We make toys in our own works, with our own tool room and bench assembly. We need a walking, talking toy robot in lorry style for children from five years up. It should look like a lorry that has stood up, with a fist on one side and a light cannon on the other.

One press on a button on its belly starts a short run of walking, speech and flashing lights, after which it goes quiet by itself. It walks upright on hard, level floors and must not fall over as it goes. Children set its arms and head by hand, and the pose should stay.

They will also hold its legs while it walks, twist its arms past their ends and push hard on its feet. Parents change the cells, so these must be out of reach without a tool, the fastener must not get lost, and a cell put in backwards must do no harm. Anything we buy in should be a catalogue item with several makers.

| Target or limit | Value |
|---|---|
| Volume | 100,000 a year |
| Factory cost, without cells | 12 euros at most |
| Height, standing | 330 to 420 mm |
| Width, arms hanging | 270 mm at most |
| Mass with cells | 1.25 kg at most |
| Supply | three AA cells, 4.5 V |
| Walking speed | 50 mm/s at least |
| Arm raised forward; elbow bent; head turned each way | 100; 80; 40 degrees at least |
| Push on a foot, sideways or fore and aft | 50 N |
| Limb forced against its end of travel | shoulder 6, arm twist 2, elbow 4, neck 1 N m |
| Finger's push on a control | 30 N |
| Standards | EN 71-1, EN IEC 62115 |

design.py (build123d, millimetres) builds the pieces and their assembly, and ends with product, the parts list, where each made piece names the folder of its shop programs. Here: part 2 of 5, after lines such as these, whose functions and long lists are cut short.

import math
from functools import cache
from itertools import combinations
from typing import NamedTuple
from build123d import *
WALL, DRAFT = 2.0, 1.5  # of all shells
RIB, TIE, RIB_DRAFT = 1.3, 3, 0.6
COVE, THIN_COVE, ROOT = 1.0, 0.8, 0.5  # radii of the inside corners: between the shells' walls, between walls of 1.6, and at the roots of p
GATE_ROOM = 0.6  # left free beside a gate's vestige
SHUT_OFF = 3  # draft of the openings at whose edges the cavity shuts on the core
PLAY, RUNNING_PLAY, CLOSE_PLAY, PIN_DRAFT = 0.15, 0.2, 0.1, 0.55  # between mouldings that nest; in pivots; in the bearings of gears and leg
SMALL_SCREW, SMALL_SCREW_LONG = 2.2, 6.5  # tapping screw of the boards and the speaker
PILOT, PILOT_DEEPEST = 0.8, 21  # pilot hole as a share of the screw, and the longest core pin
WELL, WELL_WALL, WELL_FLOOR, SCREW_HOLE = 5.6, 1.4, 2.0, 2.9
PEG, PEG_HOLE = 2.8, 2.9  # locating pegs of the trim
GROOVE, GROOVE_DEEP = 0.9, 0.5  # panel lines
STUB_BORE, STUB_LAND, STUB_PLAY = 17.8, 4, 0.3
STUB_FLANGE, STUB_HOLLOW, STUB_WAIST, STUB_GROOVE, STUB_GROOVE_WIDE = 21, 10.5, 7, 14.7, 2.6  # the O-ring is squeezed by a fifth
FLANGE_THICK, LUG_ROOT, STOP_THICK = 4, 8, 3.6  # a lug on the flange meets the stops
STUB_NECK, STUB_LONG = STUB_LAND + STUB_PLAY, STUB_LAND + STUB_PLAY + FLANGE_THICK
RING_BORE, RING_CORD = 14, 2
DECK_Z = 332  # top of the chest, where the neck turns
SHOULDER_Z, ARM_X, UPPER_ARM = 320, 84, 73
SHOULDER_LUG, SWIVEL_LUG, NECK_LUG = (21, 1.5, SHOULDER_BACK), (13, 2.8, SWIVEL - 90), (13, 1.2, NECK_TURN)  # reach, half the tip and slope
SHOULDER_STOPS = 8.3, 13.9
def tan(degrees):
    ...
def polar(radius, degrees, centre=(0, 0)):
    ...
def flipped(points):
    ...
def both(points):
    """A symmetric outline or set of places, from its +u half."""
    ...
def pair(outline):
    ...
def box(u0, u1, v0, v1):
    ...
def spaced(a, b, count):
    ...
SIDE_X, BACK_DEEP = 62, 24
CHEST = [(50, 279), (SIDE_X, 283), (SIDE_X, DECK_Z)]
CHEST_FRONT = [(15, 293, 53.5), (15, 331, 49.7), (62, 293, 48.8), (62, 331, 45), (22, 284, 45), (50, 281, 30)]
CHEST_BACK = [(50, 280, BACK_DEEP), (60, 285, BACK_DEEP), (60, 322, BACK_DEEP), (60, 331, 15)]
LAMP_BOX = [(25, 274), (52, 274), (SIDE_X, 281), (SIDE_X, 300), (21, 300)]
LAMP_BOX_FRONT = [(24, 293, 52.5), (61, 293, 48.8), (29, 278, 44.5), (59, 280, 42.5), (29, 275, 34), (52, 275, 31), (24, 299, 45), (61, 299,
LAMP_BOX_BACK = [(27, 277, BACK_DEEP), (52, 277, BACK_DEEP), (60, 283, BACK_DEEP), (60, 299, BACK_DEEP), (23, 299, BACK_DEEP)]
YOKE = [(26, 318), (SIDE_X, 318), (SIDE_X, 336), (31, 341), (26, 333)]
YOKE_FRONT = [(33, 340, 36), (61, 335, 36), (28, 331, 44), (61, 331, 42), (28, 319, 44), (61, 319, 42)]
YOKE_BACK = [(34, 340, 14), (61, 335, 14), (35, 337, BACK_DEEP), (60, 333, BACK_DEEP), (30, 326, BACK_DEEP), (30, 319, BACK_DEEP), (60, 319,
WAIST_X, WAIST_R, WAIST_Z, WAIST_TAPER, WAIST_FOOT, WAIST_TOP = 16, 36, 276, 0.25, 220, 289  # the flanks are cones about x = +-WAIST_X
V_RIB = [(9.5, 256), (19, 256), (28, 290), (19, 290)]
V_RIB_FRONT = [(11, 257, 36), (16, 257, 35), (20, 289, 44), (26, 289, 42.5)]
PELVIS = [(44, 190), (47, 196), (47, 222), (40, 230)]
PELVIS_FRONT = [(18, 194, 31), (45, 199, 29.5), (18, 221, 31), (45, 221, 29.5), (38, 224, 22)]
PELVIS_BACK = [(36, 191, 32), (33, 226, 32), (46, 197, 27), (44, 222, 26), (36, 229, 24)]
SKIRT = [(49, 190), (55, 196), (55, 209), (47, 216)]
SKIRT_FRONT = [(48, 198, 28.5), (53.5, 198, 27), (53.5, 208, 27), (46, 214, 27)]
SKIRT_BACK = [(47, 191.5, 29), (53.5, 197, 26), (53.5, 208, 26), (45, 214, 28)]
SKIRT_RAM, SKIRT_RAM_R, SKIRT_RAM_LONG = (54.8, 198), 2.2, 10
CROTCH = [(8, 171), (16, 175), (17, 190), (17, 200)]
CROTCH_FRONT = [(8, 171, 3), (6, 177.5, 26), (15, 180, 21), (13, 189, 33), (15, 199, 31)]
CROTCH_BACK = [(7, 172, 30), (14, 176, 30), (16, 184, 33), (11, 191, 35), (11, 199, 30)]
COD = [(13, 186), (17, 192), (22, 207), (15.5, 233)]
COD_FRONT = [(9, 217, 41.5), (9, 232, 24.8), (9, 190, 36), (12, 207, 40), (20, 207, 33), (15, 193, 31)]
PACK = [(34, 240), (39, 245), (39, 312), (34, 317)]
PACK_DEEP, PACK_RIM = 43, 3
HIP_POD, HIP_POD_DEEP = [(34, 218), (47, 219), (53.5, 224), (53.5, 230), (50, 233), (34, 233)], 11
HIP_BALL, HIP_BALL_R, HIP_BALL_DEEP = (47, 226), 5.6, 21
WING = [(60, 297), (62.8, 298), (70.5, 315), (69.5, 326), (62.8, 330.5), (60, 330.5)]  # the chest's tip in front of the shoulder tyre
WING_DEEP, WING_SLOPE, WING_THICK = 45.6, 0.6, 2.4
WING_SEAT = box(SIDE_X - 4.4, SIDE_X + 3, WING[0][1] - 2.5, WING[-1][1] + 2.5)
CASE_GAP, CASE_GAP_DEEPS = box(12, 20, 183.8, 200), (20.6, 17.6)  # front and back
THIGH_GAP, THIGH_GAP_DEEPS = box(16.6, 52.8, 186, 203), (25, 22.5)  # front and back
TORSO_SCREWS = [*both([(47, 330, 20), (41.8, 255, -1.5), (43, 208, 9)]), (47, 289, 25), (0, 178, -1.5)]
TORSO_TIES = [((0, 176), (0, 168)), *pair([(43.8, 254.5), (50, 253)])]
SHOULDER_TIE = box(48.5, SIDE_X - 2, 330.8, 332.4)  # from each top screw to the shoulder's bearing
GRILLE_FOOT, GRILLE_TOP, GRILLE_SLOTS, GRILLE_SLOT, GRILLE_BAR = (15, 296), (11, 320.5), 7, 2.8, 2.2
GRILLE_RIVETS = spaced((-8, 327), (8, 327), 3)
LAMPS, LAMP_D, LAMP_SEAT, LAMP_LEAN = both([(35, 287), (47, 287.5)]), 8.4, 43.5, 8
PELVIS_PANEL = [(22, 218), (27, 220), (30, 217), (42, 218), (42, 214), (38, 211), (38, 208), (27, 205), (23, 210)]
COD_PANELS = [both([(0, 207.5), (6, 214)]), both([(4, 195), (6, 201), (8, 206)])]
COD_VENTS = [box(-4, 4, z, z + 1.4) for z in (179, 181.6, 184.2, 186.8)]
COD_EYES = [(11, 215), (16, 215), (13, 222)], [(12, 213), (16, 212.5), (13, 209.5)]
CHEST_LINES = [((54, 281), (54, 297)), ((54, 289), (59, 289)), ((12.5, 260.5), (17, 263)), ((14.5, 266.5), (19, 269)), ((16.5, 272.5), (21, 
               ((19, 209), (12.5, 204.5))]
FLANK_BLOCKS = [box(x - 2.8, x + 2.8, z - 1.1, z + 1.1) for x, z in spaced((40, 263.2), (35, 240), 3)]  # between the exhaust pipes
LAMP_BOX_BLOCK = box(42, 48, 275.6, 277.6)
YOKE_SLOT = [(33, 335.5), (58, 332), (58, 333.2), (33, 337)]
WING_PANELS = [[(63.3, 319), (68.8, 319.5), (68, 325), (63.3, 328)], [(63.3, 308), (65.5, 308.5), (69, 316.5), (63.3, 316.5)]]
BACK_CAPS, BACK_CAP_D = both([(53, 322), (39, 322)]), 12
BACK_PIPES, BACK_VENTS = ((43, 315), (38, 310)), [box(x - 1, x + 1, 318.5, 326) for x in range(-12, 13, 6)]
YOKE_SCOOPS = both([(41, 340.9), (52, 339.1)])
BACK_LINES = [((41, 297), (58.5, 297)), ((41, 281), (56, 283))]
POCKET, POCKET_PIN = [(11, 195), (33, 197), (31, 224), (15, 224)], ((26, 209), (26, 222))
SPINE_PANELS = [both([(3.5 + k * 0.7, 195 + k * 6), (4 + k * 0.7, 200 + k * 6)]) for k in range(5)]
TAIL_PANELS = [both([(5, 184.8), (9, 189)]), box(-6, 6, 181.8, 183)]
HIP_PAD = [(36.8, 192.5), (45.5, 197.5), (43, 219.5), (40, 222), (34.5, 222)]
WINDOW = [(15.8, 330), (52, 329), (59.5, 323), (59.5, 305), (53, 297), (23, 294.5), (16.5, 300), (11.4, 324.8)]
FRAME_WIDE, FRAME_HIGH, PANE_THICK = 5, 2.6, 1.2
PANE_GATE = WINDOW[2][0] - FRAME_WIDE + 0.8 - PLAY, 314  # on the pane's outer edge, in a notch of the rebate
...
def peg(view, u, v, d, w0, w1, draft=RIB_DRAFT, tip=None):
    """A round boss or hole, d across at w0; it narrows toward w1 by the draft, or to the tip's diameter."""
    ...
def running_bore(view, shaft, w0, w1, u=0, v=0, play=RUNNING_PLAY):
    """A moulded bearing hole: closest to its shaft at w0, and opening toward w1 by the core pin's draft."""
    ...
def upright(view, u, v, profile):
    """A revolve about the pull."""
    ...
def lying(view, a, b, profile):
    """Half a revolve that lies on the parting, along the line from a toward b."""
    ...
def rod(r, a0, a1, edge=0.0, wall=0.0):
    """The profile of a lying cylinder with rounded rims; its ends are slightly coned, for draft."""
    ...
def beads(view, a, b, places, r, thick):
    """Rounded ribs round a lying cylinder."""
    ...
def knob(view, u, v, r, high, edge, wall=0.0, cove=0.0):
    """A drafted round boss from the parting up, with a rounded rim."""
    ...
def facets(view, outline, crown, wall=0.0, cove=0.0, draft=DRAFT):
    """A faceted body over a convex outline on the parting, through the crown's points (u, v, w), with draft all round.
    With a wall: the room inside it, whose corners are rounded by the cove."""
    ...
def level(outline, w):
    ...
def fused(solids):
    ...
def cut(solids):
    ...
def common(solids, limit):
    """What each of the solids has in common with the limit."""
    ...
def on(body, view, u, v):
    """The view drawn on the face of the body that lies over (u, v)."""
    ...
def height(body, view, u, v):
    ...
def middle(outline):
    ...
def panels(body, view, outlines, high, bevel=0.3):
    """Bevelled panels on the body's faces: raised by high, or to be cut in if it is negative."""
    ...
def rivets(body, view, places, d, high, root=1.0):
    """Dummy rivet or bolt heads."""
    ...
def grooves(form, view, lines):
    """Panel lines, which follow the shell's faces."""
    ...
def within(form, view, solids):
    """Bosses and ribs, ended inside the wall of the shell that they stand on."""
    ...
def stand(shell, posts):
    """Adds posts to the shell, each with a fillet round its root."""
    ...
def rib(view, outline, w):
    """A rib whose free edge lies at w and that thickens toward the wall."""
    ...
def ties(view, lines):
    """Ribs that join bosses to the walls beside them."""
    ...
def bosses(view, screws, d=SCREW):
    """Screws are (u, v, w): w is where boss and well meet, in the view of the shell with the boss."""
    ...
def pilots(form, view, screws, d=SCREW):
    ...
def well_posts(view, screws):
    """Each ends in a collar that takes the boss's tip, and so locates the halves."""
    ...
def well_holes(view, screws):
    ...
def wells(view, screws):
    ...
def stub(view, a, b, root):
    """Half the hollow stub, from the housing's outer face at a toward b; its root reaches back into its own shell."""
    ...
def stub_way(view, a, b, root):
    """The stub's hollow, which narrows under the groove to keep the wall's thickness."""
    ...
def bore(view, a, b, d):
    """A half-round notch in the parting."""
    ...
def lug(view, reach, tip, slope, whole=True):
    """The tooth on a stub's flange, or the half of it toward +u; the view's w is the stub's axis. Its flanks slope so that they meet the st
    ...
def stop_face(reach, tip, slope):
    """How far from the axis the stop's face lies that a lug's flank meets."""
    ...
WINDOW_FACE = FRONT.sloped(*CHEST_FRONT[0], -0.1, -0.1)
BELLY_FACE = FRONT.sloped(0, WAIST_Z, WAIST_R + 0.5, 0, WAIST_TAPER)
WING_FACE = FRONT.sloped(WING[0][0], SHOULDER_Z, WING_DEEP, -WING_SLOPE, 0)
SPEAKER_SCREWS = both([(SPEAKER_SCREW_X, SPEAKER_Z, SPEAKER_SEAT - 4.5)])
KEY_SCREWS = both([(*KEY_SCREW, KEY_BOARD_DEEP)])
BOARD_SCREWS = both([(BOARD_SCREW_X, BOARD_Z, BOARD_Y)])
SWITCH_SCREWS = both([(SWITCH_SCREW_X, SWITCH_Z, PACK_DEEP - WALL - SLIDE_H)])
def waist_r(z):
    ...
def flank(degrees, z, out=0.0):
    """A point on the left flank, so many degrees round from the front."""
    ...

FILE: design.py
def flanks(wall=0.0):
    foot, top = WAIST_FOOT + wall, WAIST_TOP - wall
    return [lying(FRONT, (x, 0), (x, 1), [(0, foot), (waist_r(foot) - wall, foot), (waist_r(top) - wall, top), (0, top)]) for x in (WAIST_X, -WAIST_X)]


def paired_facets(view, outline, crown, *hollow):
    return [facets(view, outline, crown, *hollow), facets(view, flipped(outline), flipped(crown), *hollow)]


def hips(view, crowns, *hollow):
    bodies = [facets(view, both(outline), both(crown), *hollow) for outline, crown in zip((PELVIS, SKIRT, CROTCH), crowns)]
    return bodies + paired_facets(view, HIP_POD, level(HIP_POD, HIP_POD_DEEP), *hollow)


def skirt_rams(view):
    return [lying(view, (x, z), (x, z + 1), rod(SKIRT_RAM_R, 0, SKIRT_RAM_LONG, 1.6)) for x, z in both([SKIRT_RAM])]


def belly(*hollow):
    return facets(FRONT, box(-WAIST_X - 4, WAIST_X + 4, WAIST_FOOT, WAIST_TOP), both([(WAIST_X + 2, z, waist_r(z) + 0.5) for z in (WAIST_FOOT + 1, WAIST_TOP - 1)]), *hollow)


@cache
def torso_front_form(wall=0.0, cove=0.0):
    return fused([facets(FRONT, both(CHEST), both(CHEST_FRONT), wall, cove), *paired_facets(FRONT, LAMP_BOX, LAMP_BOX_FRONT, wall, cove),
                  *paired_facets(FRONT, YOKE, YOKE_FRONT, wall, cove), *flanks(wall), belly(wall, cove), *paired_facets(FRONT, V_RIB, V_RIB_FRONT, wall, cove),
                  *hips(FRONT, (PELVIS_FRONT, SKIRT_FRONT, CROTCH_FRONT), wall, cove), facets(FRONT, both(COD), both(COD_FRONT), wall, cove)])


def louvres(high=GRILLE_SLOT, short=0.0):
    return [outline for x, z in spaced(GRILLE_FOOT, GRILLE_TOP, GRILLE_SLOTS) for outline in pair(box(GRILLE_BAR / 2 + 0.4 + short, x - 0.8 - short, z - high / 2, z + high / 2))]


@cache
def torso_front_skin():
    body = torso_front_form()
    with BuildPart() as skin:
        add(body)
        add(panels(body, FRONT, pair(PELVIS_PANEL) + COD_PANELS, 0.6))
        add(panels(body, FRONT, [outline for block in (*FLANK_BLOCKS, LAMP_BOX_BLOCK) for outline in pair(block)], 1.8))
        add([*rivets(body, FRONT, GRILLE_RIVETS, 1.6, 0.6), *skirt_rams(FRONT)])
        add(panels(body, FRONT, [box(-GRILLE_BAR / 2, GRILLE_BAR / 2, GRILLE_FOOT[1] - 1.5, GRILLE_TOP[1] + 2.5)], 0.6))
        cut(panels(body, FRONT, louvres(), -1))
        cut(panels(body, FRONT, [*COD_VENTS, *pair(COD_EYES[0]), *pair(COD_EYES[1]), *pair(YOKE_SLOT)], -0.6))
        cut(grooves(torso_front_form, FRONT, CHEST_LINES + [flipped(line) for line in CHEST_LINES]))
    return skin.part


def wings():
    """The chest's tips, each with the pad on the side wall behind it, which leans the other way so that the core can leave."""
    plate = pad(WING_FACE, WING, -WING_THICK, 0)
    section = [(SIDE_X - 1.8, 0), (SIDE_X, 0), (SIDE_X + 0.45, 2.7 - WING_DEEP), (SIDE_X - 1.8, 1.4 - WING_DEEP)]
    seat = pad(UP, section, WAIST_TOP, DECK_Z + WALL, 0) & pad(FRONT, WING_SEAT, 0, WING_DEEP, SHUT_OFF)
    left = [plate, seat, *(pad(WING_FACE, outline, -0.5, 0.5, bevel=0.4) for outline in WING_PANELS)]
    return left + [s.mirror(Plane.YZ) for s in left]


def lamp_pockets():
    return [peg(FRONT, x, z, LAMP_D + 1, LAMP_SEAT, FAR, -DRAFT) for x, z in LAMPS]


def stub_seats(view):
    """Thick lands in the side walls and the deck, in which the stubs turn."""
    reach = STUB_FLANGE / 2 + 1
    lands = [*pair(box(SIDE_X - STUB_LAND, SIDE_X, SHOULDER_Z - reach, SHOULDER_Z + reach)), box(-reach, reach, DECK_Z - STUB_LAND, DECK_Z)]
    return [pad(view, outline, 0, FAR, -RIB_DRAFT) for outline in lands]


def torso_openings(view):
    notches = [bore(view, (side * (SIDE_X - 8), SHOULDER_Z), (side * (SIDE_X + 1), SHOULDER_Z), STUB_BORE) for side in (1, -1)]
    return [*notches, bore(view, (0, DECK_Z - 8), (0, DECK_Z + 1), STUB_BORE),
            *(pad(view, outline, 0, deep, SHUT_OFF) for gap, deep in ((THIGH_GAP, THIGH_GAP_DEEPS[view == BACK]), (CASE_GAP, CASE_GAP_DEEPS[view == BACK])) for outline in pair(gap))]


def cradle_room(view):
    """The room that the gearbox takes on its way into a shell."""
    swept = [(y * Vector(view.w).Y, z) for y, z in inset(CASE, -0.05)] + [(-FAR, CASE_TOP + 0.5), (-FAR, CASE_FOOT - 0.5)]
    return facets(View(view.w, (0, 0, 1), (1, 0, 0), (-CASE_X - 0.1, 0, 0)), convex(swept), level(convex(swept), 2 * CASE_X + 0.2), draft=0)


def cradle(view):
    """Ribs that take the gearbox between the two shells."""
    top, foot, end = CASE_TOP, CASE_FOOT, TRAY_Z + RIB / 2 if view == FRONT else CASE_TOP + 4
    ribs = [rib(view, outline, 0) for z0, z1 in ((foot - 4, foot + 16), (top - 6, end)) for outline in pair(box(CRADLE_X - RIB / 2, CRADLE_X + RIB / 2, z0, z1))]
    if view == BACK:
        ribs += [rib(view, box(-CASE_X - 3, CASE_X + 3, WIRE_GUIDE[1], WIRE_GUIDE[1] + RIB), 3)]
    return [s for r in ribs for s in (r - cradle_room(view)).solids()]


def forks():
    """Twin ribs in the back shell that straddle the gearbox, and bear a sideways push on a leg."""
    return [rib(BACK, box(-FORK_X, FORK_X, z, z + thick), FORK_Y) - cradle_room(BACK) for low, thick in FORKS for z in (low, low + FORK_PITCH)]


def convex(points):
    """The convex outline round a set of points."""
    chains = []
    for run in (sorted(points), sorted(points, reverse=True)):
        chain = []
        for p in run:
            while len(chain) > 1 and (chain[-1][0] - chain[-2][0]) * (p[1] - chain[-2][1]) <= (chain[-1][1] - chain[-2][1]) * (p[0] - chain[-2][0]) + 1e-9:
                chain.pop()
            chain.append(p)
        chains += chain[:-1]
    return chains


def trunk_pegs():
    ends = [flank(*end) for end in TRUNK]
    return spaced((ends[0].X, ends[0].Z), (ends[1].X, ends[1].Z), 5)[1:4:2]


def make_torso_front():
    form, flange = torso_front_form, (SIDE_X - STUB_LONG, SIDE_X)
    stop, (slot_x, slot_wide, slot_deep) = SHOULDER_Z + stop_face(*SHOULDER_LUG) + 0.1, TRAY_SLOT
    with BuildPart() as shell:
        add(torso_front_skin())
        cut(form(WALL, COVE))
        add(wings())
        add(within(form, FRONT, [*bosses(FRONT, TORSO_SCREWS), *bosses(FRONT, SPEAKER_SCREWS + KEY_SCREWS, SMALL_SCREW), *ties(FRONT, TORSO_TIES), *stub_seats(FRONT),
                                 *cradle(FRONT)]))
        add(within(form, FRONT, [rib(FRONT, outline, 6.5) for outline in pair(box(*flange, stop, stop + STOP_THICK))]))  # forward stops of the shoulders
        add(within(form, FRONT, [rib(FRONT, outline, TORSO_SCREWS[0][2] + 1.5) for outline in pair(SHOULDER_TIE)]))
        tray = [box(-TRAY_X, TRAY_X, TRAY_Z, TRAY_Z + RIB), *pair(box(TRAY_X - RIB, TRAY_X, TRAY_Z, TRAY_Z + TRAY_HIGH))]
        add(within(form, FRONT, [rib(FRONT, outline, 0) for outline in tray]))
        cut(pad(FRONT, box(slot_x - slot_wide / 2, slot_x + slot_wide / 2, TRAY_Z - 1, TRAY_Z + RIB + 1), 0, slot_deep, RIB_DRAFT))
        add(within(form, FRONT, [peg(FRONT, x, z, LAMP_D + 4, LAMP_SEAT - 1.6, FAR, -DRAFT) for x, z in LAMPS]))
        speaker_seat = upright(FRONT, 0, SPEAKER_Z, [(SPEAKER_D / 2 - SPEAKER_RIM, SPEAKER_SEAT), (SPEAKER_D / 2 + PLAY, SPEAKER_SEAT), (SPEAKER_D / 2 + 0.3, SPEAKER_SEAT - 1),
                                                     (SPEAKER_D / 2 + 1.3, SPEAKER_SEAT - 1), (SPEAKER_D / 2 + 1.6, FAR), (SPEAKER_D / 2 - SPEAKER_RIM - 0.5, FAR)])
        add(within(form, FRONT, [speaker_seat]))
        cut(common([pad(FRONT, outline, SPEAKER_SEAT, FAR, 0) for outline in louvres(1.2, 0.4)], peg(FRONT, 0, SPEAKER_Z, SPEAKER_D - 2 * SPEAKER_RIM - 1, SPEAKER_SEAT, FAR, 0)))
        cut([*lamp_pockets(), *torso_openings(FRONT), *pilots(form, FRONT, TORSO_SCREWS), *pilots(form, FRONT, SPEAKER_SCREWS + KEY_SCREWS, SMALL_SCREW)])
        cut([peg(FRONT, x, z, PEG_HOLE, height(form(WALL), FRONT, x, z) - 2, FAR, 0) for x, z in both(FRAME_PEGS + trunk_pegs()) + BELLY_PEGS])
        cut([peg(FRONT, x, z, HOSE_PEG + 0.1, 5, FAR, 0) for x, z in both([HOSE_END, polar(HOSE_KNUCKLE, 180 - HOSE_TILT, HOSE_END)])])
        cut([peg(FRONT, 0, BUTTON_Z, BUTTON_D - 3.5, KEY_BOARD_DEEP - 2, FAR, RIB_DRAFT), pad(FRONT, LIGHT_WINDOW, KEY_BOARD_DEEP, FAR, 0)])
    return shell.part


@cache
def torso_back_form(wall=0.0, cove=0.0):
    waist = [(WAIST_X + waist_r(z), z) for z in (WAIST_FOOT, WAIST_TOP)]
    waist_back = [(x - 9, z, BACK_DEEP - 1) for x, z in waist] + [(x, z, 13) for x, z in waist]
    pipes = [knob(BACK, side * (WAIST_X + waist_r(z) - PIPE_SUNK - 0.8 * wall), z, PIPE_R, 17, PIPE_R - 0.8, wall) for z in PIPE_LEVELS for side in (1, -1)]
    return fused([facets(BACK, both(CHEST), both(CHEST_BACK), wall, cove), *paired_facets(BACK, LAMP_BOX, LAMP_BOX_BACK, wall, cove),
                  *paired_facets(BACK, YOKE, YOKE_BACK, wall, cove), facets(BACK, both(waist), both(waist_back), wall, cove), *pipes,
                  *hips(BACK, (PELVIS_BACK, SKIRT_BACK, CROTCH_BACK), wall, cove),
                  *(knob(BACK, x, z, HIP_BALL_R, HIP_BALL_DEEP, HIP_BALL_R - 1, wall) for x, z in both([HIP_BALL])),
                  facets(BACK, inset(both(PACK), -1.2), level(both(PACK), PACK_DEEP), wall, cove), knob(BACK, 0, DOOR_SCREW_Z, DOOR_EAR_R + 2, PACK_DEEP, 0.6, wall)])


@cache
def torso_back_skin():
    body, face = torso_back_form(), BACK.raised(BACK_DEEP)
    with BuildPart() as skin:
        add(body)
        with BuildPart():  # the rim round the door, open below so that the door slides in
            add(pad(BACK, both(PACK), PACK_DEEP, PACK_DEEP + PACK_RIM, bevel=1.4))
            cut(pad(BACK, both([(DOOR[1][0] + 0.2, 230), *((x + 0.2, z + 0.2) for x, z in DOOR[2:])]), PACK_DEEP, FAR, -DRAFT))
            cut(pad(BACK, box(-50, 50, 230, PACK[1][1] + 1), PACK_DEEP, FAR, -DRAFT))
        add([upright(face, x, z, [(0, -1), (BACK_CAP_D / 2, -1), (BACK_CAP_D / 2 - 0.3, 1.4), (3.9, 1.6), (3.6, 3.4, 0.8), (0, 3.4)]) for x, z in BACK_CAPS])
        add([lying(face, a, b, rod(2.3, -2, math.dist(a, b), 1.8)) for a, b in pair(BACK_PIPES)[:1] + [flipped(BACK_PIPES)[::-1]]])
        add(panels(body, BACK, pair(POCKET), 0.8, 0.6) + panels(body, BACK, SPINE_PANELS + TAIL_PANELS, 0.5))
        add([pad(on(body, BACK, *middle(outline)), outline, -1.4, 1.6, bevel=1) for outline in pair(HIP_PAD)] + skirt_rams(BACK))
        cut([pad(BACK, strip((x, z - 1), (x, POCKET[0][1]), GROOVE), PELVIS_BACK[0][2] + 0.3, FAR, 0) for x, z in both(POCKET_PIN[:1])])
        add([lying(BACK.raised(PELVIS_BACK[0][2]), a, b, rod(2.5, 0, math.dist(a, b), 2)) for a, b in pair(POCKET_PIN)])
        cut([peg(BACK, x, z, 5, 2, FAR, -RIB_DRAFT) for x, z in YOKE_SCOOPS])
        cut(grooves(torso_back_form, BACK, BACK_LINES + [flipped(line) for line in BACK_LINES] + [((v[0][0] + 1, v[0][1]), (v[0][0] + 1, v[2][1])) for v in BACK_VENTS]))
    return skin.part


def bays(grow=0.0):
    spans = (CELL_LEVELS[1] - BAY_ROOM, CELL_LEVELS[0] + BAY_ROOM), (CELL_LEVELS[2] - BAY_ROOM, CELL_LEVELS[2] + BAY_ROOM)
    return [pad(BACK, inset(box(-BAY_X, BAY_X, *span), -grow), BAY_FLOOR - grow, FAR, -RIB_DRAFT) for span in spans]


def bay_rooms():
    """The bays with their corners rounded, but for those in which the contacts stand."""
    with BuildPart() as rooms:
        add(bays())
        fillet(rooms.edges().filter_by(Axis.X).group_by(Axis.Y)[0] + rooms.edges().filter_by(Axis.Y, tolerance=DRAFT), THIN_COVE)
    return rooms.solids()


def door_channel(grow=0.0):
    """Takes the boss on the door's ear, and is open below so that the door slides off."""
    r, floor = DOOR_BOSS / 2 + 0.3 + grow, INSERT_SEAT - grow
    return pad(BACK, both([(r, DOOR_SCREW_Z - 12), (r, DOOR_SCREW_Z + r / 2), (r / 2, DOOR_SCREW_Z + r)]), floor, PACK_DEEP + 1, -RIB_DRAFT)


def torso_back_recesses():
    return [*bay_rooms(), *wells(BACK, TORSO_SCREWS), door_channel(), peg(BACK, 0, DOOR_SCREW_Z, INSERT_D, INSERT_SEAT - INSERT_DEEP, INSERT_SEAT + 1, 0)]


def make_torso_back():
    form, neck_x = torso_back_form, stop_face(*NECK_LUG)
    stops = [box(SIDE_X - STUB_LONG, SIDE_X, SHOULDER_Z - drop - STOP_THICK, SHOULDER_Z - drop) for drop in SHOULDER_STOPS]
    (slot_long, slot_wide), (guide_x, guide_z, guide_y), under = SWITCH_SLOT, WIRE_GUIDE, PACK_DEEP - WALL
    with BuildPart() as shell:
        add(torso_back_skin())
        cut(form(WALL, COVE))
        add(within(form, BACK, bays(BAY_WALL)))
        fillet(shell.edges(Select.NEW), THIN_COVE)
        stand(shell, within(form, BACK, forks()))
        add(within(form, BACK, [*well_posts(BACK, TORSO_SCREWS), *ties(BACK, TORSO_TIES), *stub_seats(BACK), *cradle(BACK),
                                *bosses(BACK, BOARD_SCREWS + SWITCH_SCREWS, SMALL_SCREW), *(rib(BACK, outline, 0.3) for outline in pair(SHOULDER_TIE))]))
        add(within(form, BACK, [rib(BACK, outline, stop_face(*SHOULDER_LUG)) for stop in stops for outline in pair(stop)]))  # rear stops of the shoulders
        add(within(form, BACK, [rib(BACK, outline, 4.2) for outline in pair(box(neck_x, neck_x + STOP_THICK, DECK_Z - STUB_LONG, DECK_Z - 1))]))  # stops of the neck
        add(pad(BACK, box(-SLIDE_L / 2 - RIB, SLIDE_L / 2 + RIB, SWITCH_Z - BAY_ROOM + 1, SWITCH_Z + BAY_ROOM - 1), under - 3, under + 1, -RIB_DRAFT))
        add(within(form, BACK, [peg(BACK, 0, DOOR_SCREW_Z, 2 * INSERT_D, INSERT_SEAT - INSERT_DEEP - 1, INSERT_SEAT, -RIB_DRAFT), door_channel(BAY_WALL)]))
        add(within(form, BACK, [rib(BACK, box(guide_x - 2.6, guide_x + 2.6, guide_z, guide_z + RIB), guide_y)]))
        cut(pad(BACK, box(guide_x - POWER_WIRE / 2, guide_x + POWER_WIRE / 2, guide_z - 1, guide_z + RIB + 1), guide_y + 5.5, guide_y - 1, -3))
        cut([peg(BACK, x, z, 4.6, BACK_DEEP - 3, BACK_DEEP + 1.4) for x, z in BACK_CAPS])  # coring
        cut([*torso_back_recesses(), *well_holes(BACK, TORSO_SCREWS), *torso_openings(BACK), *pilots(form, BACK, SWITCH_SCREWS, SMALL_SCREW)])
        cut([peg(BACK, x, z, PILOT * SMALL_SCREW + 0.1, w - 1, BAY_FLOOR - BAY_WALL, 0.5) for x, z, w in BOARD_SCREWS])
        cut([pad(BACK, box(-SLIDE_L / 2 - 0.1, SLIDE_L / 2 + 0.1, SWITCH_Z - SLIDE_W / 2 - 0.1, SWITCH_Z + SLIDE_W / 2 + 0.1), under, under - 4, -RIB_DRAFT),
             pad(BACK, box(-slot_long / 2, slot_long / 2, SWITCH_Z - slot_wide / 2, SWITCH_Z + slot_wide / 2), under - 1, PACK_DEEP + 1, 0)])
        cut([pad(BACK, inset(tab, -GATE_ROOM), under - 1, PACK_DEEP + DOOR_TAB_THICK + 0.1, 0) for tab in DOOR_TABS])
        cut([pad(BACK, outline, BAY_FLOOR - BAY_WALL - 1, BAY_FLOOR + 0.2, 0) for outline in contact_slots()])
    return shell.part


# ================================================================ trim, button and door
def trim_pegs(places):
    """Pegs that reach through the chest's wall."""
    return [peg(FRONT, x, z, PEG, (w := height(torso_front_form(), FRONT, x, z)) + 0.9, w - WALL - 0.8, 0.5) for x, z in places]


def pane_rebate():
    x, z = PANE_GATE
    return fused(pad(WINDOW_FACE, outline, 0, PANE_THICK) for outline in (inset(WINDOW, FRAME_WIDE - 0.8), box(x - 1, x + GATE_ROOM, z - 2, z + 2)))


@cache
def make_window_frame():
    land = FRAME_HIGH / 2
    with BuildPart() as frame:
        add(pad(WINDOW_FACE, WINDOW, 0, land, 0))
        add(pad(WINDOW_FACE, WINDOW, land, FRAME_HIGH, bevel=0.8))
        cut([pane_rebate(), pad(WINDOW_FACE, inset(WINDOW, FRAME_WIDE + 0.3), 0.5, FRAME_HIGH + 0.5, bevel=-0.6)])
        add(rivets(frame.part, FRONT, FRAME_RIVETS, 1.7, 0.6, 0.5))
        add(trim_pegs(FRAME_PEGS))
    return frame.part


@cache
def make_window_pane():
    with BuildPart() as pane:
        add(pad(WINDOW_FACE, inset(WINDOW, FRAME_WIDE - 0.8 + PLAY), 0, PANE_THICK))
        runs = [(sorted((a[0], b[0])), sorted((a[1], b[1]))) for track in PANE_TRACKS for a, b in zip(track, track[1:])]
        add([pad(WINDOW_FACE, box(x[0] - 0.5, x[1] + 0.5, z[0] - 0.5, z[1] + 0.5), PANE_THICK, PANE_THICK + 0.3, 0) for x, z in runs])
    return pane.part


def lamp_form(wall=0.0):
    return knob(UP, 0, 0, LAMP_D / 2, 5.8, 3, wall)

def make_lamp():
    with BuildPart() as lamp:
        add(lamp_form())
        cut(lamp_form(2.2))
        cut([pad(UP, box(x - 0.5, x + 0.5, -6, 6), 4.7, 7, -4) for x in (-1.4, 1.4)])
    return lamp.part


@cache
def make_exhaust():
    top, foot = (flank(*end, -TRUNK_SUNK) for end in TRUNK)
    with BuildPart() as pipes:
        add(Solid.make_cylinder(TRUNK_R, (foot - top).length, Plane(top, z_dir=foot - top)))
        add(Solid.make_sphere(TRUNK_R + 0.1, Plane(top, x_dir=(0, 1, 0))))
        for z in PIPE_LEVELS:
            start = TRUNK[0][0] + (TRUNK[1][0] - TRUNK[0][0]) * (z - top.Z) / (foot.Z - top.Z) + 1
            with BuildSketch(Plane(flank(start, z, -PIPE_SUNK), x_dir=flank(start, z, -1) - flank(start, z), z_dir=(*polar(1, start), 0))):
                Circle(PIPE_R)
            revolve(axis=Axis((WAIST_X, 0, 0), (0, 0, 1)), revolution_arc=90 - start)
        cut(pad(FRONT.raised(waist_r(foot.Z)), [*TRUNK_END, *((x, WAIST_FOOT) for x, z in reversed(TRUNK_END))], -10, 10, -DRAFT))
        cut(torso_front_form())
        add(trim_pegs(trunk_pegs()))
    return pipes.part


def side_tube_form(wall=0.0):
    """Lies on z = 0 with its outer end at the origin, pointing to +y."""
    with BuildPart() as tube:
        with BuildLine():
            FilletPolyline((0, -wall), (0, -HOSE_OUT), (wall - HOSE_RUN, -HOSE_OUT), radius=HOSE_BEND)
        with BuildSketch(Plane.XZ.offset(wall)):
            Circle(HOSE_R - wall)
            split(bisect_by=Plane.XZ, keep=Keep.BOTTOM)
        sweep()
    return tube.part


@cache
def make_side_tube_half():
    line, along = ((-HOSE_RUN, -HOSE_OUT), (0, -HOSE_OUT)), HOSE_RUN - HOSE_KNUCKLE
    with BuildPart() as tube:
        add(side_tube_form())
        add(beads(UP, *line, [along], HOSE_R + 1.4, 4.4) + beads(UP, *line, [2], HOSE_R + 1.3, 2.4))
        add(beads(UP, *line, [along - 4, along - 6.4, along - 8.8], HOSE_R + 0.5, 1.4))
        add([bore(UP, (0, -1), (0, WALL + 1), HOSE_PEG), bore(UP, (-HOSE_KNUCKLE, 2 - HOSE_OUT), (-HOSE_KNUCKLE, -1.5), HOSE_PEG)])
        cut(side_tube_form(1.6))
    return tube.part


def bezel(wall=0.0):
    r, deep = BEZEL_R - wall, BEZEL_DEEP - 1.35 * wall
    return upright(FRONT, 0, BUTTON_Z, [(0, 20), (r + 0.5, 20), (r, deep - 5.5 + wall / 2, 7 - 1.5 * wall), (BUTTON_D / 2 + 1.9, deep), (0, deep)])


@cache
def belly_plate_skin():
    slope, top = on(torso_front_form(), FRONT, 0, middle(BELLY_TAB)[1]), BELLY_PLATE[1]
    with BuildPart() as skin:
        add(bezel())
        add(rivets(bezel(), FRONT, [polar(BEZEL_R - 3, 30 + 60 * k, (0, BUTTON_Z)) for k in range(6)], 1.6, 0.9))
        add(pad(BELLY_FACE, BELLY_PLATE, 0, PLATE_THICK))
        add([pad(BELLY_FACE, strip(a, b, 1.3), 1, PLATE_THICK + 0.8, 8) for a, b in pair([(top[0] - 1.8, top[1] - 1), (9, TUBE_FOOT + 0.5)])])
        add([pad(BELLY_FACE, outline, 1, PLATE_THICK + 1.1, 15) for corner in BELLY_PADS for outline in pair(corner)])
        add(pad(slope, BELLY_TAB, 0, 2.2))
        add([pad(slope, box(-5 - k / 2, 5 + k / 2, z, z + 1.2), 2, 2.9, 8) for k in range(3) for z in [BELLY_TAB[0][1] + 1.6 + 2.6 * k]])
        cut(pad(BELLY_FACE, box(-30, 30, 200, 300), 0, -FAR, 0))
    return skin.part


def make_belly_plate():
    with BuildPart() as plate:
        add(belly_plate_skin())
        cut([bezel(WALL), peg(FRONT, 0, BUTTON_Z, BUTTON_D + 0.4, BEZEL_DEEP - 4, FAR, 0), pad(FRONT, LIGHT_WINDOW, KEY_BOARD_DEEP, FAR, 0)])
        cut(torso_front_form())
        add(trim_pegs(BELLY_PEGS))
    return plate.part


TUBE_AXIS = UP.raised(-TUBE_SUNK), (0, 0), (0, 1)


def upright_tube_form(wall=0.0):
    """Lies on z = 0 and runs along +y."""
    (first, thin), thick = TUBE_RIBS[0], TUBE_RIBS[-1][1]
    return lying(*TUBE_AXIS, [(0, wall), (TUBE_R - wall, wall + 0.2), (TUBE_R - wall, first - 1.2 + wall), (thin - 2 - wall, first + wall),
                              (thick - 1.6 - wall, TUBE_LONG - wall - 0.3), (0, TUBE_LONG - wall)])


def make_upright_tube():
    with BuildPart() as tube:
        add(upright_tube_form())
        add([bead for place, r in TUBE_RIBS for bead in beads(*TUBE_AXIS, [place], r, 2.6)])
        cut(upright_tube_form(1.6))
        split(bisect_by=Plane.XY)
    return tube.part


BUTTON_LIP = BEZEL_DEEP - 1.35 * WALL - BUTTON_PLAY - KEY_BOARD_DEEP - TACT_H  # over the play switch's plunger
BUTTON_RIM, BUTTON_TOP = BUTTON_LIP - 1.4, BUTTON_LIP + 6.8


def button_form(wall=0.0):
    r, top = BUTTON_D / 2 - wall, BUTTON_TOP - wall
    return upright(UP, 0, 0, [(0, BUTTON_RIM), (r + 0.04, BUTTON_RIM), (r - 0.05, top - 3 + wall / 3, 0.8), (0.4 * r, top, 0.8 * r), (0, top)])


def make_button():
    """Its stem stands on the play switch's plunger at z = 0."""
    with BuildPart() as button:
        add(button_form())
        add(peg(UP, 0, 0, BUTTON_D + 2.8, BUTTON_RIM, BUTTON_LIP))
        cut(button_form(1.6))
        add(peg(UP, 0, 0, 2.8, 0, BUTTON_TOP - 1, -RIB_DRAFT))
    return button.part


def make_door():
    face, (slot_long, slot_wide) = BACK.raised(PACK_DEEP + WALL), SWITCH_SLOT
    with BuildPart() as door:
        add(pad(face, both(DOOR), -WALL, 0, bevel=0.4))
        add(peg(face, 0, DOOR_SCREW_Z, 2 * DOOR_EAR_R, -WALL, 0, DRAFT))
        add(pad(face, box(-DOOR_EAR_R + 0.3, DOOR_EAR_R - 0.3, DOOR_SCREW_Z, DOOR[0][1] + 2), -WALL, 0))
        add([pad(face, tab, -WALL, DOOR_TAB_THICK - WALL) for tab in DOOR_TABS])
        add(pad(face, inset(DOOR_WINDOW, -2.2), 0, 1.2, bevel=1))
        cut(pad(face, inset(DOOR_WINDOW, 1.5), -0.3, 1.2, bevel=-1.8))
        cut([pad(face, dish, 0, -0.6, bevel=0.3) for dish in DOOR_DISHES])
        add([upright(face, x, z, [(2, -0.6), (2.6, 1, 0.5), (DOOR_RING_D / 2 - 0.6, 1, 0.5), (DOOR_RING_D / 2, -0.6)]) for x, z in DOOR_RINGS])
        add(pad(face, box(-6.5, 6.5, SWITCH_Z - 5.5, SWITCH_Z + 4.5), 0, 0.6, bevel=0.4))
        add(rivets(door.part, BACK, DOOR_RIVETS, 2.4, 0.8))
        add(peg(face, 0, DOOR_SCREW_Z, DOOR_BOSS, -WALL, -WALL - DOOR_BOSS_DEEP))
        cut([pad(face, box(-slot_long / 2, slot_long / 2, SWITCH_Z - slot_wide / 2, SWITCH_Z + slot_wide / 2 + 3), -WALL, 1, 0),
             peg(face, 0, DOOR_SCREW_Z, DOOR_SCREW, -WALL, 1, 0), running_bore(face, DOOR_SCREW, -WALL, -WALL - DOOR_BOSS_DEEP, 0, DOOR_SCREW_Z, 2 * RUNNING_PLAY)])
    return door.part


def make_speaker_clamp():
    """Its ears spring, and press the speaker's rim on its seat; z = 0 lies on the two bosses."""
    rim, high = SPEAKER_D / 2 - 0.1, SPEAKER_SEAT - SPEAKER_SCREWS[0][2] - SPEAKER_RIM_H - 0.5 + SPEAKER_PRESS
    with BuildPart() as clamp:
        with BuildSketch():
            Circle(rim + 1)
            SlotCenterToCenter(2 * SPEAKER_SCREW_X, 6.5)
            Circle(rim - 1.3, mode=Mode.SUBTRACT)
            with GridLocations(2 * SPEAKER_SCREW_X, 0, 2, 1):
                Circle(SMALL_SCREW / 2 + 0.15, mode=Mode.SUBTRACT)
        extrude(amount=-BOARD_THICK)
        add(upright(UP, 0, 0, [(rim - 1.3, 0), (rim - 1.2, high), (rim - 0.1, high), (rim, 0)]))
    return clamp.part


def make_switch_strap():
    """Holds the slide switch in its pocket against a push on the lever; z = 0 lies on the two bosses."""
    with BuildPart() as strap:
        with BuildSketch():
            RectangleRounded(2 * SWITCH_SCREW_X + 6.5, STRAP_WIDE, 2.5)
            RectangleRounded(2 * SLIDE_PITCH + 2.2, 3, 0.5, mode=Mode.SUBTRACT)
            with GridLocations(2 * SWITCH_SCREW_X, 0, 2, 1):
                Circle(SMALL_SCREW / 2 + 0.15, mode=Mode.SUBTRACT)
        extrude(amount=WALL)
    return strap.part


# ================================================================ head
CENTRE_LINE = (0, 0), (0, 1)


@cache
def head_form(view, wall=0.0):
    neck = lying(view, *CENTRE_LINE, rod(NECK_R, STUB_PLAY, DOME_Z, 0, wall))
    dome = lying(view, *CENTRE_LINE, [(0, BAND_FOOT + 1 + wall), (DOME_R - wall, BAND_FOOT + 2 + wall), (DOME_R - wall, DOME_Z + DOME_R - wall, DOME_R - wall - 1),
                                      (0, DOME_Z + DOME_R - wall)])
    crest = facets(view, both(CREST), both(CREST_FRONT if view == FRONT else CREST_BACK), wall)
    if view == FRONT:
        return fused([neck, dome, crest, facets(view, both(EARS), both(EARS_FRONT), wall), facets(view, both(JAW), both(JAW_FRONT), wall)])
    return fused([neck, dome, crest, lying(view, *CENTRE_LINE, [(0, BAND_FOOT - 1.8 + wall), *inset(both(EARS), wall)[:4], (0, BAND_TOP + 1.8 - wall)])])


def front_head_form(wall=0.0):
    return head_form(FRONT, wall)


def back_head_form(wall=0.0):
    return head_form(BACK, wall)


@cache
def head_skin(view):
    body = head_form(view)
    with BuildPart() as skin:
        add(body)
        add(stub(view, (0, 0), (0, -1), 2))
        if view == FRONT:
            cut(panels(body, view, [CREST_POCKET], -1) + panels(body, view, pair(box(18.3, 20.6, 15.5, 23)), -0.5))
        else:
            handed = [*zip(BAND_STEP, BAND_STEP[1:]), *CREST_LINES]
            cut(grooves(back_head_form, view, BAND_LINES + handed + [flipped(line) for line in handed]))
            add(lug(DOWN, *NECK_LUG))
            add(knob(view, *GUN_AT, GUN_R + 0.3, POD_LONG, GUN_R - 0.5))  # the helmet gun's pod; its rings are steps
            add([knob(view, *GUN_AT, GUN_R + step, high, 0.4) for step, high in ((0.7, 8.5), (1.1, 4.5))])
            add(pad(view, strip(GUN_AT, (GUN_AT[0] - 6, GUN_AT[1] - 5), 3), 0, POD_LONG - 4))
    return skin.part


def neck_way(view):
    return stub_way(view, (0, 0), (0, -1), 4)


def face_recess(grow=0.0):
    return pad(FRONT, inset(FACE_RECESS, -grow), FACE_FLOOR - 0.6 * grow, FAR, -DRAFT)


def make_head_front():
    with BuildPart() as shell:
        add(head_skin(FRONT))
        cut([front_head_form(WALL), neck_way(FRONT)])
        sockets = [peg(FRONT, x, z, 2 * LED_D, FACE_FLOOR - EYE_SOCKET, FAR, -DRAFT) for x, z in EYE_LAMPS]
        add(within(front_head_form, FRONT, [face_recess(2.5), *bosses(FRONT, HEAD_SCREWS), *ties(FRONT, HEAD_TIES), *sockets]))
        cut([face_recess(), *(peg(FRONT, x, z, LED_D + 0.1, FACE_FLOOR - 6, FACE_FLOOR + 1, 0) for x, z in EYE_LAMPS), *pilots(front_head_form, FRONT, HEAD_SCREWS)])
    return shell.part


def make_head_back():
    with BuildPart() as shell:
        add(head_skin(BACK))
        cut([back_head_form(WALL), neck_way(BACK), peg(BACK, *GUN_AT, 3.7, 0, POD_LONG - 3)])
        add(within(back_head_form, BACK, well_posts(BACK, HEAD_SCREWS)))
        cut(wells(BACK, HEAD_SCREWS) + well_holes(BACK, HEAD_SCREWS))
    return shell.part


def make_visor():
    floor = FRONT.raised(FACE_FLOOR)
    with BuildPart() as visor:
        add(pad(floor, VISOR, 0, VISOR_THICK))
        add([pad(floor, eye, VISOR_THICK, VISOR_THICK + 1.6, bevel=0.6) for eye in pair(EYE)])
    return visor.part


MASK_VIEW = FRONT.raised(FACE_FLOOR + VISOR_THICK)


def mask_form(wall=0.0):
    return facets(MASK_VIEW, MASK, MASK_FRONT, wall)


def make_face_plate():
    with BuildPart() as face:
        add(mask_form())
        add(facets(MASK_VIEW, NOSE, both([(0, 14.5, 4), (0, 22, 3.6), (3, 14.5, 3), (3, 22, 2.6)])))
        cut(panels(mask_form(), MASK_VIEW, [strip(a, b, 0.8) for a, b in pair([(1.6, 12.4), (5.6, 14.4)])], -0.35, 0.1))
        cut([*grooves(mask_form, MASK_VIEW, [((0, 12), (0, 15))]), mask_form(1.5)])
    return face.part


def make_helmet_gun():
    """Points along +z from the pod's face."""
    with BuildPart() as gun:
        with BuildSketch(Plane.XZ):
            Polygon((0, -4), (1.7, -4), (1.75, 0), (GUN_R, 0), (GUN_R - 0.1, 3.5), (GUN_R - 0.6, 4), (GUN_R - 0.7, 6.5), (GUN_R - 1.1, 7), (GUN_R - 1.2, GUN_LONG),
                    (1.15, GUN_LONG), (1, 2.5), (0, 2.5), align=None)
        revolve(axis=Axis.Z)
    return gun.part


def make_collar():
    with BuildPart() as collar:
        with BuildSketch():
            RegularPolygon(COLLAR_R, 10)
        extrude(amount=COLLAR_HIGH - STUB_PLAY, taper=4)
        cut(peg(UP, 0, 0, 2 * (NECK_R + PLAY), 0, COLLAR_HIGH, -0.8))
        with BuildSketch(Plane.XZ):  # notch for the neck screw
            with Locations((0, HEAD_SCREWS[1][1] - STUB_PLAY + 3)):
                SlotCenterToCenter(6, WELL + 0.6, rotation=90)
        extrude(amount=-COLLAR_R, mode=Mode.SUBTRACT)
    return collar.part


# ================================================================ shoulders; the right one is the left one turned round
SHOULDER_AXIS = (SIDE_X - ARM_X, 0), (0, 0)


def shoulder_core(view, wall=0.0):
    return fused([facets(view, BLOCK, BLOCK_CROWN, wall), knob(view, TYRE_X, 0, TYRE_R - WALL - PLAY, BLOCK_DEEP, 3.5, wall)])


@cache
def shoulder_skin(view):
    face = SIDE_X - ARM_X
    with BuildPart() as skin:
        add(shoulder_core(view))
        add(stub(view, (face, 0), (face - 1, 0), 3))
        add(lying(view, *SHOULDER_AXIS, rod(STUB_FLANGE / 2, STUB_PLAY - 0.3, 6)))
        drafted = pad(view, box(face - STUB_LONG + 0.25, face - STUB_NECK - 0.15, -FAR, 0), 0, FAR, RIB_DRAFT)
        add(lug(View(view.w, DOWN.w, RIGHT.w, (face, 0, 0)), *SHOULDER_LUG, whole=False) & drafted)
    return skin.part


def shoulder_half(view):
    def form(wall=0.0):
        return shoulder_core(view, wall)

    face, back, reach = SIDE_X - ARM_X, -stop_face(*SWIVEL_LUG), STUB_FLANGE / 2 + 1
    with BuildPart() as shell:
        add(shoulder_skin(view))
        cut(form(WALL))
        add(within(form, view, [pad(view, box(-reach, reach, BLOCK_FOOT, BLOCK_FOOT + STUB_LAND), 0, FAR, -RIB_DRAFT),
                                rib(view, box(-reach - 1, reach + 1, BLOCK_FOOT, BLOCK_FOOT + 15), SWIVEL_LUG[0] + 0.6),  # the wall is thicker over the land
                                pad(view, box(back - STOP_THICK, back, BLOCK_FOOT + 1, BLOCK_FOOT + STUB_LONG), STUB_FLANGE / 2 - 0.2, FAR, 0)]))  # stop of the swivel
        cut([stub_way(view, (face, 0), (face - 1, 0), 10), bore(view, (0, BLOCK_FOOT - 1), (0, BLOCK_FOOT + STUB_LAND + 1), STUB_BORE)])
        if view == FRONT:
            add(within(form, view, bosses(view, SHOULDER_SCREWS)))
            cut(pilots(form, view, SHOULDER_SCREWS))
        else:
            add(within(form, view, well_posts(view, SHOULDER_SCREWS)))
            cut(wells(view, SHOULDER_SCREWS) + well_holes(view, SHOULDER_SCREWS))
    return shell.part


def make_shoulder_boss_half():
    return shoulder_half(FRONT)


def make_shoulder_screw_half():
    return shoulder_half(BACK)


def treads(view, centre, r, count, w0, w1):
    """Cross grooves in a tyre, open toward its side so that the mould leaves them."""
    return [pad(view, strip(polar(r - 0.7, a, centre), polar(r + 2, a, centre), 1.1), w0, w1, -RIB_DRAFT) for a in (360 * (k + 0.5) / count for k in range(count))]


@cache
def tyre_skin(view):
    r, deep = TYRE_R, TYRE_DEEP
    with BuildPart() as skin:
        add(upright(view, TYRE_X, 0, [(0, 0), (r, 0), (r - 0.1, 5), (r - 0.3, 5.2), (r - 0.5, deep, 3), (0, deep)]))
        cut(treads(view, (TYRE_X, 0), r - 0.3, TYRE_TREADS, 2.5, deep + 1))
    return skin.part


def block_way(view, deep):
    return pad(view, inset(BLOCK, -PLAY - deep * (tan(SHUT_OFF) - tan(DRAFT))), 0, deep, SHUT_OFF)


def tyre_ways(view):
    """The tyre is open where the shoulder's block and stub pass."""
    stub_room = STUB_FLANGE / 2 + PLAY
    return [block_way(view, BLOCK_DEEP), pad(view, box(15, 30, -20, BLOCK[0][1] + 1.2), 0, BLOCK_DEEP, SHUT_OFF), pad(view, box(-30, -12, -14, stub_room), 0, stub_room, SHUT_OFF)]


def tyre_half(view):
    with BuildPart() as tyre:
        add(tyre_skin(view))
        cut([knob(view, TYRE_X, 0, TYRE_R - WALL, BLOCK_DEEP, 3.3), *tyre_ways(view)])
        cut(peg(view, TYRE_X, 0, 2 * HUB_CAP_R + 8, BLOCK_DEEP - 1, TYRE_DEEP + 1, 0))
    return tyre.part


def make_tyre_half_a():
    return tyre_half(FRONT)


def make_tyre_half_b():
    return tyre_half(BACK)


def wheel_face(view, centre, r, w, bolts):
    """Rim ring, bolts and cap of a hub cover whose disc's face lies at w."""
    face = view.raised(w)
    return [upright(face, *centre, [(r - 1.9, -0.5), (r - 1.6, 0.9), (r - 0.5, 0.9), (r - 0.2, -0.5)]),
            upright(face, *centre, [(0, -0.5), (0.55 * r, -0.5), (0.53 * r, 0.5), (0, 0.5)]),
            *(peg(face, *polar(0.46 * r, 360 * k / HUB_BOLTS, centre), 1.7, 0, 0.9, tip=1.1) for k in bolts),
            *(peg(face, *polar(r - HUB_R + HUB_BOLT_R, 360 * k / HUB_BOLTS, centre), 3.6, -0.5, 1, tip=2.6) for k in bolts)]


@cache
def hub_cover_skin(view):
    top = HUB_WING_CROWN[0][2]
    with BuildPart() as skin:
        add(peg(view, TYRE_X, 0, 2 * HUB_R + 1, 0, TYRE_DEEP + HUB_THICK, tip=2 * HUB_R))
        add(wheel_face(view, (TYRE_X, 0), HUB_R, TYRE_DEEP + HUB_THICK, range(2, HUB_BOLTS - 1)))
        add(facets(view, HUB_WING, HUB_WING_CROWN))
        add(upright(view, TYRE_X, 0, [(0, TYRE_DEEP), (HUB_CAP_R + 0.5, TYRE_DEEP), (HUB_CAP_R, top + 2.2, 1.2), (3.4, top + 2.2), (3, top + 1.5), (0, top + 1.7)]))
        add(pad(view, WING_RIDGE, top - 0.5, top + 0.7, 14))
        cut([pad(view, feather, top + 0.1, top - 1.1, bevel=0.4) for feather in FEATHERS])
        add([peg(view, 10, -5, 4.6, top - 0.5, top + 1, tip=3.6), peg(view, 24, 11, 1.8, top - 0.5, top + 0.5, tip=1.2)])
    return skin.part


def hub_cover_ways(view):
    """The cover is open where the tyre and the shoulder's block pass."""
    r = TYRE_R - 0.2
    return [upright(view, TYRE_X, 0, [(0, 0), (r + TYRE_DEEP * tan(SHUT_OFF), 0), (r, TYRE_DEEP, 2), (0, TYRE_DEEP)]), block_way(view, BLOCK_DEEP + PLAY)]


def hub_cover(view):
    with BuildPart() as cover:
        add(hub_cover_skin(view))
        cut([*hub_cover_ways(view), pad(view, inset(HUB_WING, WALL), 0, TYRE_DEEP - 0.5)])
        add(peg(view, TYRE_X, 0, 2 * HUB_CAP_R + 7.9, TYRE_DEEP, BLOCK_DEEP + 1))  # spigot in the tyre
        cut([peg(view, TYRE_X, 0, 2 * HUB_CAP_R + 5, BLOCK_DEEP, TYRE_DEEP), peg(view, TYRE_X, 0, 2 * HUB_CAP_R - 3, BLOCK_DEEP, HUB_WING_CROWN[0][2] - 0.3)])
    return cover.part


def make_hub_cover_a():
    return hub_cover(FRONT)


def make_hub_cover_b():
    return hub_cover(BACK)


# ================================================================ upper arms; the outer half faces +x
@cache
def upper_arm_form(view, wall=0.0):
    link = both([(ARM_R - 0.3, 2), (ARM_R - 0.3, 19)])
    ram = [facets(view, both([(5, 6), (5, 37)]), both([(3, 7, 14), (3, 15, 16.5), (3, 33, 16.5), (3, 36.5, 13)]), wall)] * (view == LEFT)
    return fused([lying(view, *CENTRE_LINE, rod(ARM_R, SLOT_TOP - 1, ARM_TOP + 0.3, 0.8, wall)), knob(view, 0, 0, CHEEK_R, CHEEK_DEEP, 4.5, wall),
                  facets(view, link, both([(6, 3, 13), (3, 18, 11.3), (ARM_R - 1, 3, 8.5), (ARM_R - 1.5, 16, 6.5)]), wall), *ram])


@cache
def upper_arm_skin(view):
    top = UPPER_ARM + BLOCK_FOOT
    with BuildPart() as skin:
        add(upper_arm_form(view))
        add(beads(view, *CENTRE_LINE, ARM_RIBS, ARM_RIB_R, 2.4))
        add(stub(view, (0, top), (0, top + 1), 1.5))
        cut([pad(view, line, 0, CHEEK_DEEP, -DRAFT) for z in ARM_LINES for line in pair(box(ARM_R - 0.7, ARM_R + 1, z, z + GROOVE))])
        if view == LEFT:
            add([pad(view, box(-4.4, 4.4, z - 1.2, z + 1.2), ARM_R, 17.3, bevel=0.3) for z in ARM_RIBS])  # the ribs run on over the ram
            add(lug(View(view.u, view.w, UP.w, (0, 0, top)), *SWIVEL_LUG))
    return skin.part


def upper_arm_half(view):
    def form(wall=0.0):
        return upper_arm_form(view, wall)

    with BuildPart() as shell:
        add(upper_arm_skin(view))
        cut([form(WALL), stub_way(view, (0, ARM_TOP + STUB_PLAY), (0, UPPER_ARM), 4.3)])
        add(within(form, view, [rib(view, ledge, 0) for ledge in pair(box(LEDGE_Y, ARM_R, SLOT_TOP - 0.1, SLOT_TOP + TIE))]))  # one stops each arm's elbow
        cut(pad(view, box(-20, 20, -20, SLOT_TOP), 0, SLOT_HALF, RIB_DRAFT))
        if view == LEFT:  # the O-ring lies on a round seat, centred by six ribs, and presses on the forearm's tongue
            r, w = RING_BORE / 2, TONGUE_HALF + ELBOW_RING_ROOM
            seat = upright(view, 0, 0, [(r - 0.3, w), (r + 1.7, w), (r + 1.8, CHEEK_DEEP), (r - 0.4, CHEEK_DEEP)])
            add(within(form, view, [*bosses(view, ARM_SCREWS), peg(view, 0, 0, ELBOW_PIN, -TONGUE_HALF, FAR, -RIB_DRAFT), seat,
                                    *(rib(view, strip(polar(1.5, 60 * k), polar(r - 0.1, 60 * k), RIB), SLOT_HALF + 0.2) for k in range(6))]))
            cut(pilots(form, view, ARM_SCREWS))
        else:
            add(within(form, view, well_posts(view, ARM_SCREWS)))
            cut(wells(view, ARM_SCREWS) + well_holes(view, ARM_SCREWS))
    return shell.part


def make_upper_arm_outer():
    return upper_arm_half(LEFT)


def make_upper_arm_inner():
    return upper_arm_half(RIGHT)


# ================================================================ forearms
def tongue(view, wall=0.0):
    wall *= 0.75
    return [knob(view, 0, 0, TONGUE_R, TONGUE_HALF, 0.5, wall), facets(view, HEEL, level(HEEL, TONGUE_HALF), wall)]


def tongue_room(view):
    """The hollow round the forearm's hub, with its floor's corners rounded."""
    wall = 0.75 * WALL
    with BuildPart() as room:
        with BuildSketch(Plane.YZ):
            Circle(TONGUE_R - wall)
            Polygon(*inset(HEEL, wall), align=None)
        extrude(amount=TONGUE_HALF - wall, taper=DRAFT)
        cut(tongue_hub(LEFT))
        fillet(room.faces().sort_by(Axis.X)[-1].edges(), THIN_COVE)
    return room.part if view == LEFT else room.part.mirror(Plane.YZ)


def tongue_hub(view):
    return peg(view, 0, 0, ELBOW_PIN + 4, 0, TONGUE_HALF - 0.5, -RIB_DRAFT)


def elbow_hole(view):
    return peg(view, 0, 0, ELBOW_PIN + 0.5, 0, TONGUE_HALF + 1)


def shield_pegs(view, deep):
    return [peg(view, y, z, PEG + 0.6, deep - 1, SHIELD_X - 1.5) for y, z in SHIELD_PEGS]


@cache
def forearm_form(view, wall=0.0, cove=0.0):
    inner = [knob(view, 0, PAD_Z, PAD_R, PAD_DEEP, 8, wall)] * (view == RIGHT)
    return fused([facets(view, both(FOREARM), both(FOREARM_CROWN), wall, cove), facets(view, both(CUFF), both(CUFF_CROWN), wall, cove), *inner,
                  *([tongue_room(view)] if cove else tongue(view, wall))])


@cache
def forearm_skin(view):
    body = forearm_form(view)
    with BuildPart() as skin:
        add(body)
        if view == LEFT:
            add(shield_pegs(view, FOREARM_DEEP))
        else:
            add(rivets(body, view, PAD_STUDS, 2.8, 0.8))
        add(panels(body, view, FOREARM_PANELS, 0.4))
        add(pad(view, box(-FAR, FAR, CUFF[0][1], FAR), 0, FAR, SHUT_OFF), mode=Mode.INTERSECT)  # the cuff's end leans for the wrist's shut-off
    return skin.part


def forearm_half(view):
    def form(wall=0.0):
        return forearm_form(view, wall)

    with BuildPart() as shell:
        add(forearm_skin(view))
        cut(forearm_form(view, WALL, COVE))
        add(within(form, view, [rib(view, box(-FAR, FAR, WRIST_Z + WRIST_RIB, WRIST_Z + WRIST_RIB + WALL), 0)]))
        cut(pad(view, box(-FIST_HALF[1] - 0.1, FIST_HALF[1] + 0.1, WRIST_Z - 1, WRIST_Z + WRIST_RIB + WALL + 0.5), 0, FIST_HALF[0] + 0.05, RIB_DRAFT))
        cut([bore(view, (-25, z), (25, z), PEG_HOLE) for z in (RAM_Z - y for y in RAM_PEGS)])
        cut(elbow_hole(view))
        if view == LEFT:
            add(within(form, view, bosses(view, FOREARM_SCREWS)))
            cut(pilots(form, view, FOREARM_SCREWS))
        else:
            add(within(form, view, well_posts(view, FOREARM_SCREWS)))
            cut(wells(view, FOREARM_SCREWS) + well_holes(view, FOREARM_SCREWS))
    return shell.part


def make_forearm_outer():
    return forearm_half(LEFT)


def make_forearm_inner():
    return forearm_half(RIGHT)


def fist_form(wall=0.0):
    """Hangs from the cuff at z = 0; the fingers curl from the outer side round to the palm."""
    (x, y), straight = FIST_HALF, FIST_LONG - FIST_HALF[0]
    creases = [(x - deep, y * (2 * k / FINGERS - 1) + off) for k in range(1, FINGERS) for deep, off in ((0, -1.1), (1, 0), (0, 1.1))] * (wall == 0)
    outline = inset(both([(0, -y), (x - 2, 0.3 - y), (x, 2 - y), *creases, (x, y - 2), (x - 2, y - 0.3), (0, y)]), wall)
    curl = inset(outline, straight * tan(DRAFT))[:len(outline) // 2 + 1]
    return fused([pad(DOWN, outline, 0, -FIST_SUNK, -RIB_DRAFT if wall else RIB_DRAFT), pad(DOWN, outline, 0, straight), lying(DOWN.raised(straight), *CENTRE_LINE, [(abs(round(r, 9)), s) for r, s in curl])])


@cache
def fist_skin():
    x, y = FIST_HALF
    return fused([fist_form(), knob(DOWN, -x / 3, 1.2 - y, 3.6, 15, 3), knob(DOWN, x / 5, 1.6 - y, 3, 10, 2.5)])  # with the thumb


def make_fist():
    with BuildPart() as fist:
        add(fist_skin())
        cut(fist_form(WALL + 0.2))
    return fist.part


def ram_room():
    return lying(UP, *CENTRE_LINE, rod(3.4, 7.5, 24.5))

def make_forearm_ram():
    """Lies on z = 0 and runs along +y."""
    with BuildPart() as ram:
        add(lying(UP, *CENTRE_LINE, [(0, 0), (2, 0.1), (2.2, 4), (5.2, 6), (5.4, 26), (3.2, 28), (3.2, RAM_LONG - 9), (4.2, RAM_LONG - 8), (4.2, RAM_LONG - 0.15), (0, RAM_LONG)]))
        add(beads(UP, *CENTRE_LINE, RAM_RIBS, 6.5, 2))
        cut(ram_room())
        add([peg(UP, 0, y, PEG, 4, -WALL - 0.5, 0.5) for y in RAM_PEGS])
    return ram.part


def shield_roof(w):
    """The three faces of a shield, with the middle one at w."""
    section = both([(SHIELD_FLAT, w), (60, w - SHIELD_FALL * (60 - SHIELD_FLAT)), (60, -30)])
    return pad(View((0, 1, 0), (1, 0, 0), (0, 0, -1)), section, -30, 120, 0)


@cache
def make_shield():
    outside = shield_roof(SHIELD_X + SHIELD_THICK)
    with BuildPart() as shield:
        add(pad(LEFT, SHIELD, SHIELD_X - 8, SHIELD_X + SHIELD_THICK + 1, 3))
        add(outside, mode=Mode.INTERSECT)
        cut(shield_roof(SHIELD_X))
        cut(panels(outside, LEFT, [SHIELD_PANEL], -0.8, 0.8))
        add(rivets(outside, LEFT, SHIELD_RIVETS, 2, 1))
        with BuildPart():
            add(pad(LEFT, PEDESTAL, FOREARM_DEEP, SHIELD_X + 1, -RIB_DRAFT))
            cut(pad(LEFT, inset(PEDESTAL, PEDESTAL_WALL), FOREARM_DEEP, SHIELD_X + 1, RIB_DRAFT))
        add([peg(LEFT, y, z, PEG + 3.6, SHIELD_X + 1, FOREARM_DEEP) for y, z in SHIELD_PEGS])
        cut([peg(LEFT, y, z, PEG + 0.7, FOREARM_DEEP, SHIELD_X) for y, z in SHIELD_PEGS])
    return shield.part


@cache
def cannon_form(view, wall=0.0):
    def along(y, profile):
        return lying(view, (y, 0), (y, 1), profile)

    breech = facets(view, BREECH, level(inset(BREECH, 2), 13) + level(BREECH, 10), wall)
    armour = facets(view, ARMOUR, level(inset(ARMOUR, 2.5), ARMOUR_DEEP) + level(ARMOUR, ARMOUR_DEEP - 3), wall)
    sight = facets(view, SIGHT, level(inset(SIGHT, 2), 10) + level(SIGHT, 7), wall)
    drum = along(DRUM_Y, rod(DRUM_R, DRUM_SPAN[1], DRUM_SPAN[0], 7, wall))
    socket = along(BARREL_Y, rod(MUZZLE_R, BARREL_SPAN[0] - 5.5, -50, 1, wall))
    muzzle = along(BARREL_Y, rod(MUZZLE_R, MUZZLE_SPAN[1], MUZZLE_SPAN[0], 1.5, wall))
    return fused([breech, armour, sight, drum, socket, muzzle, *tongue(view, wall)])
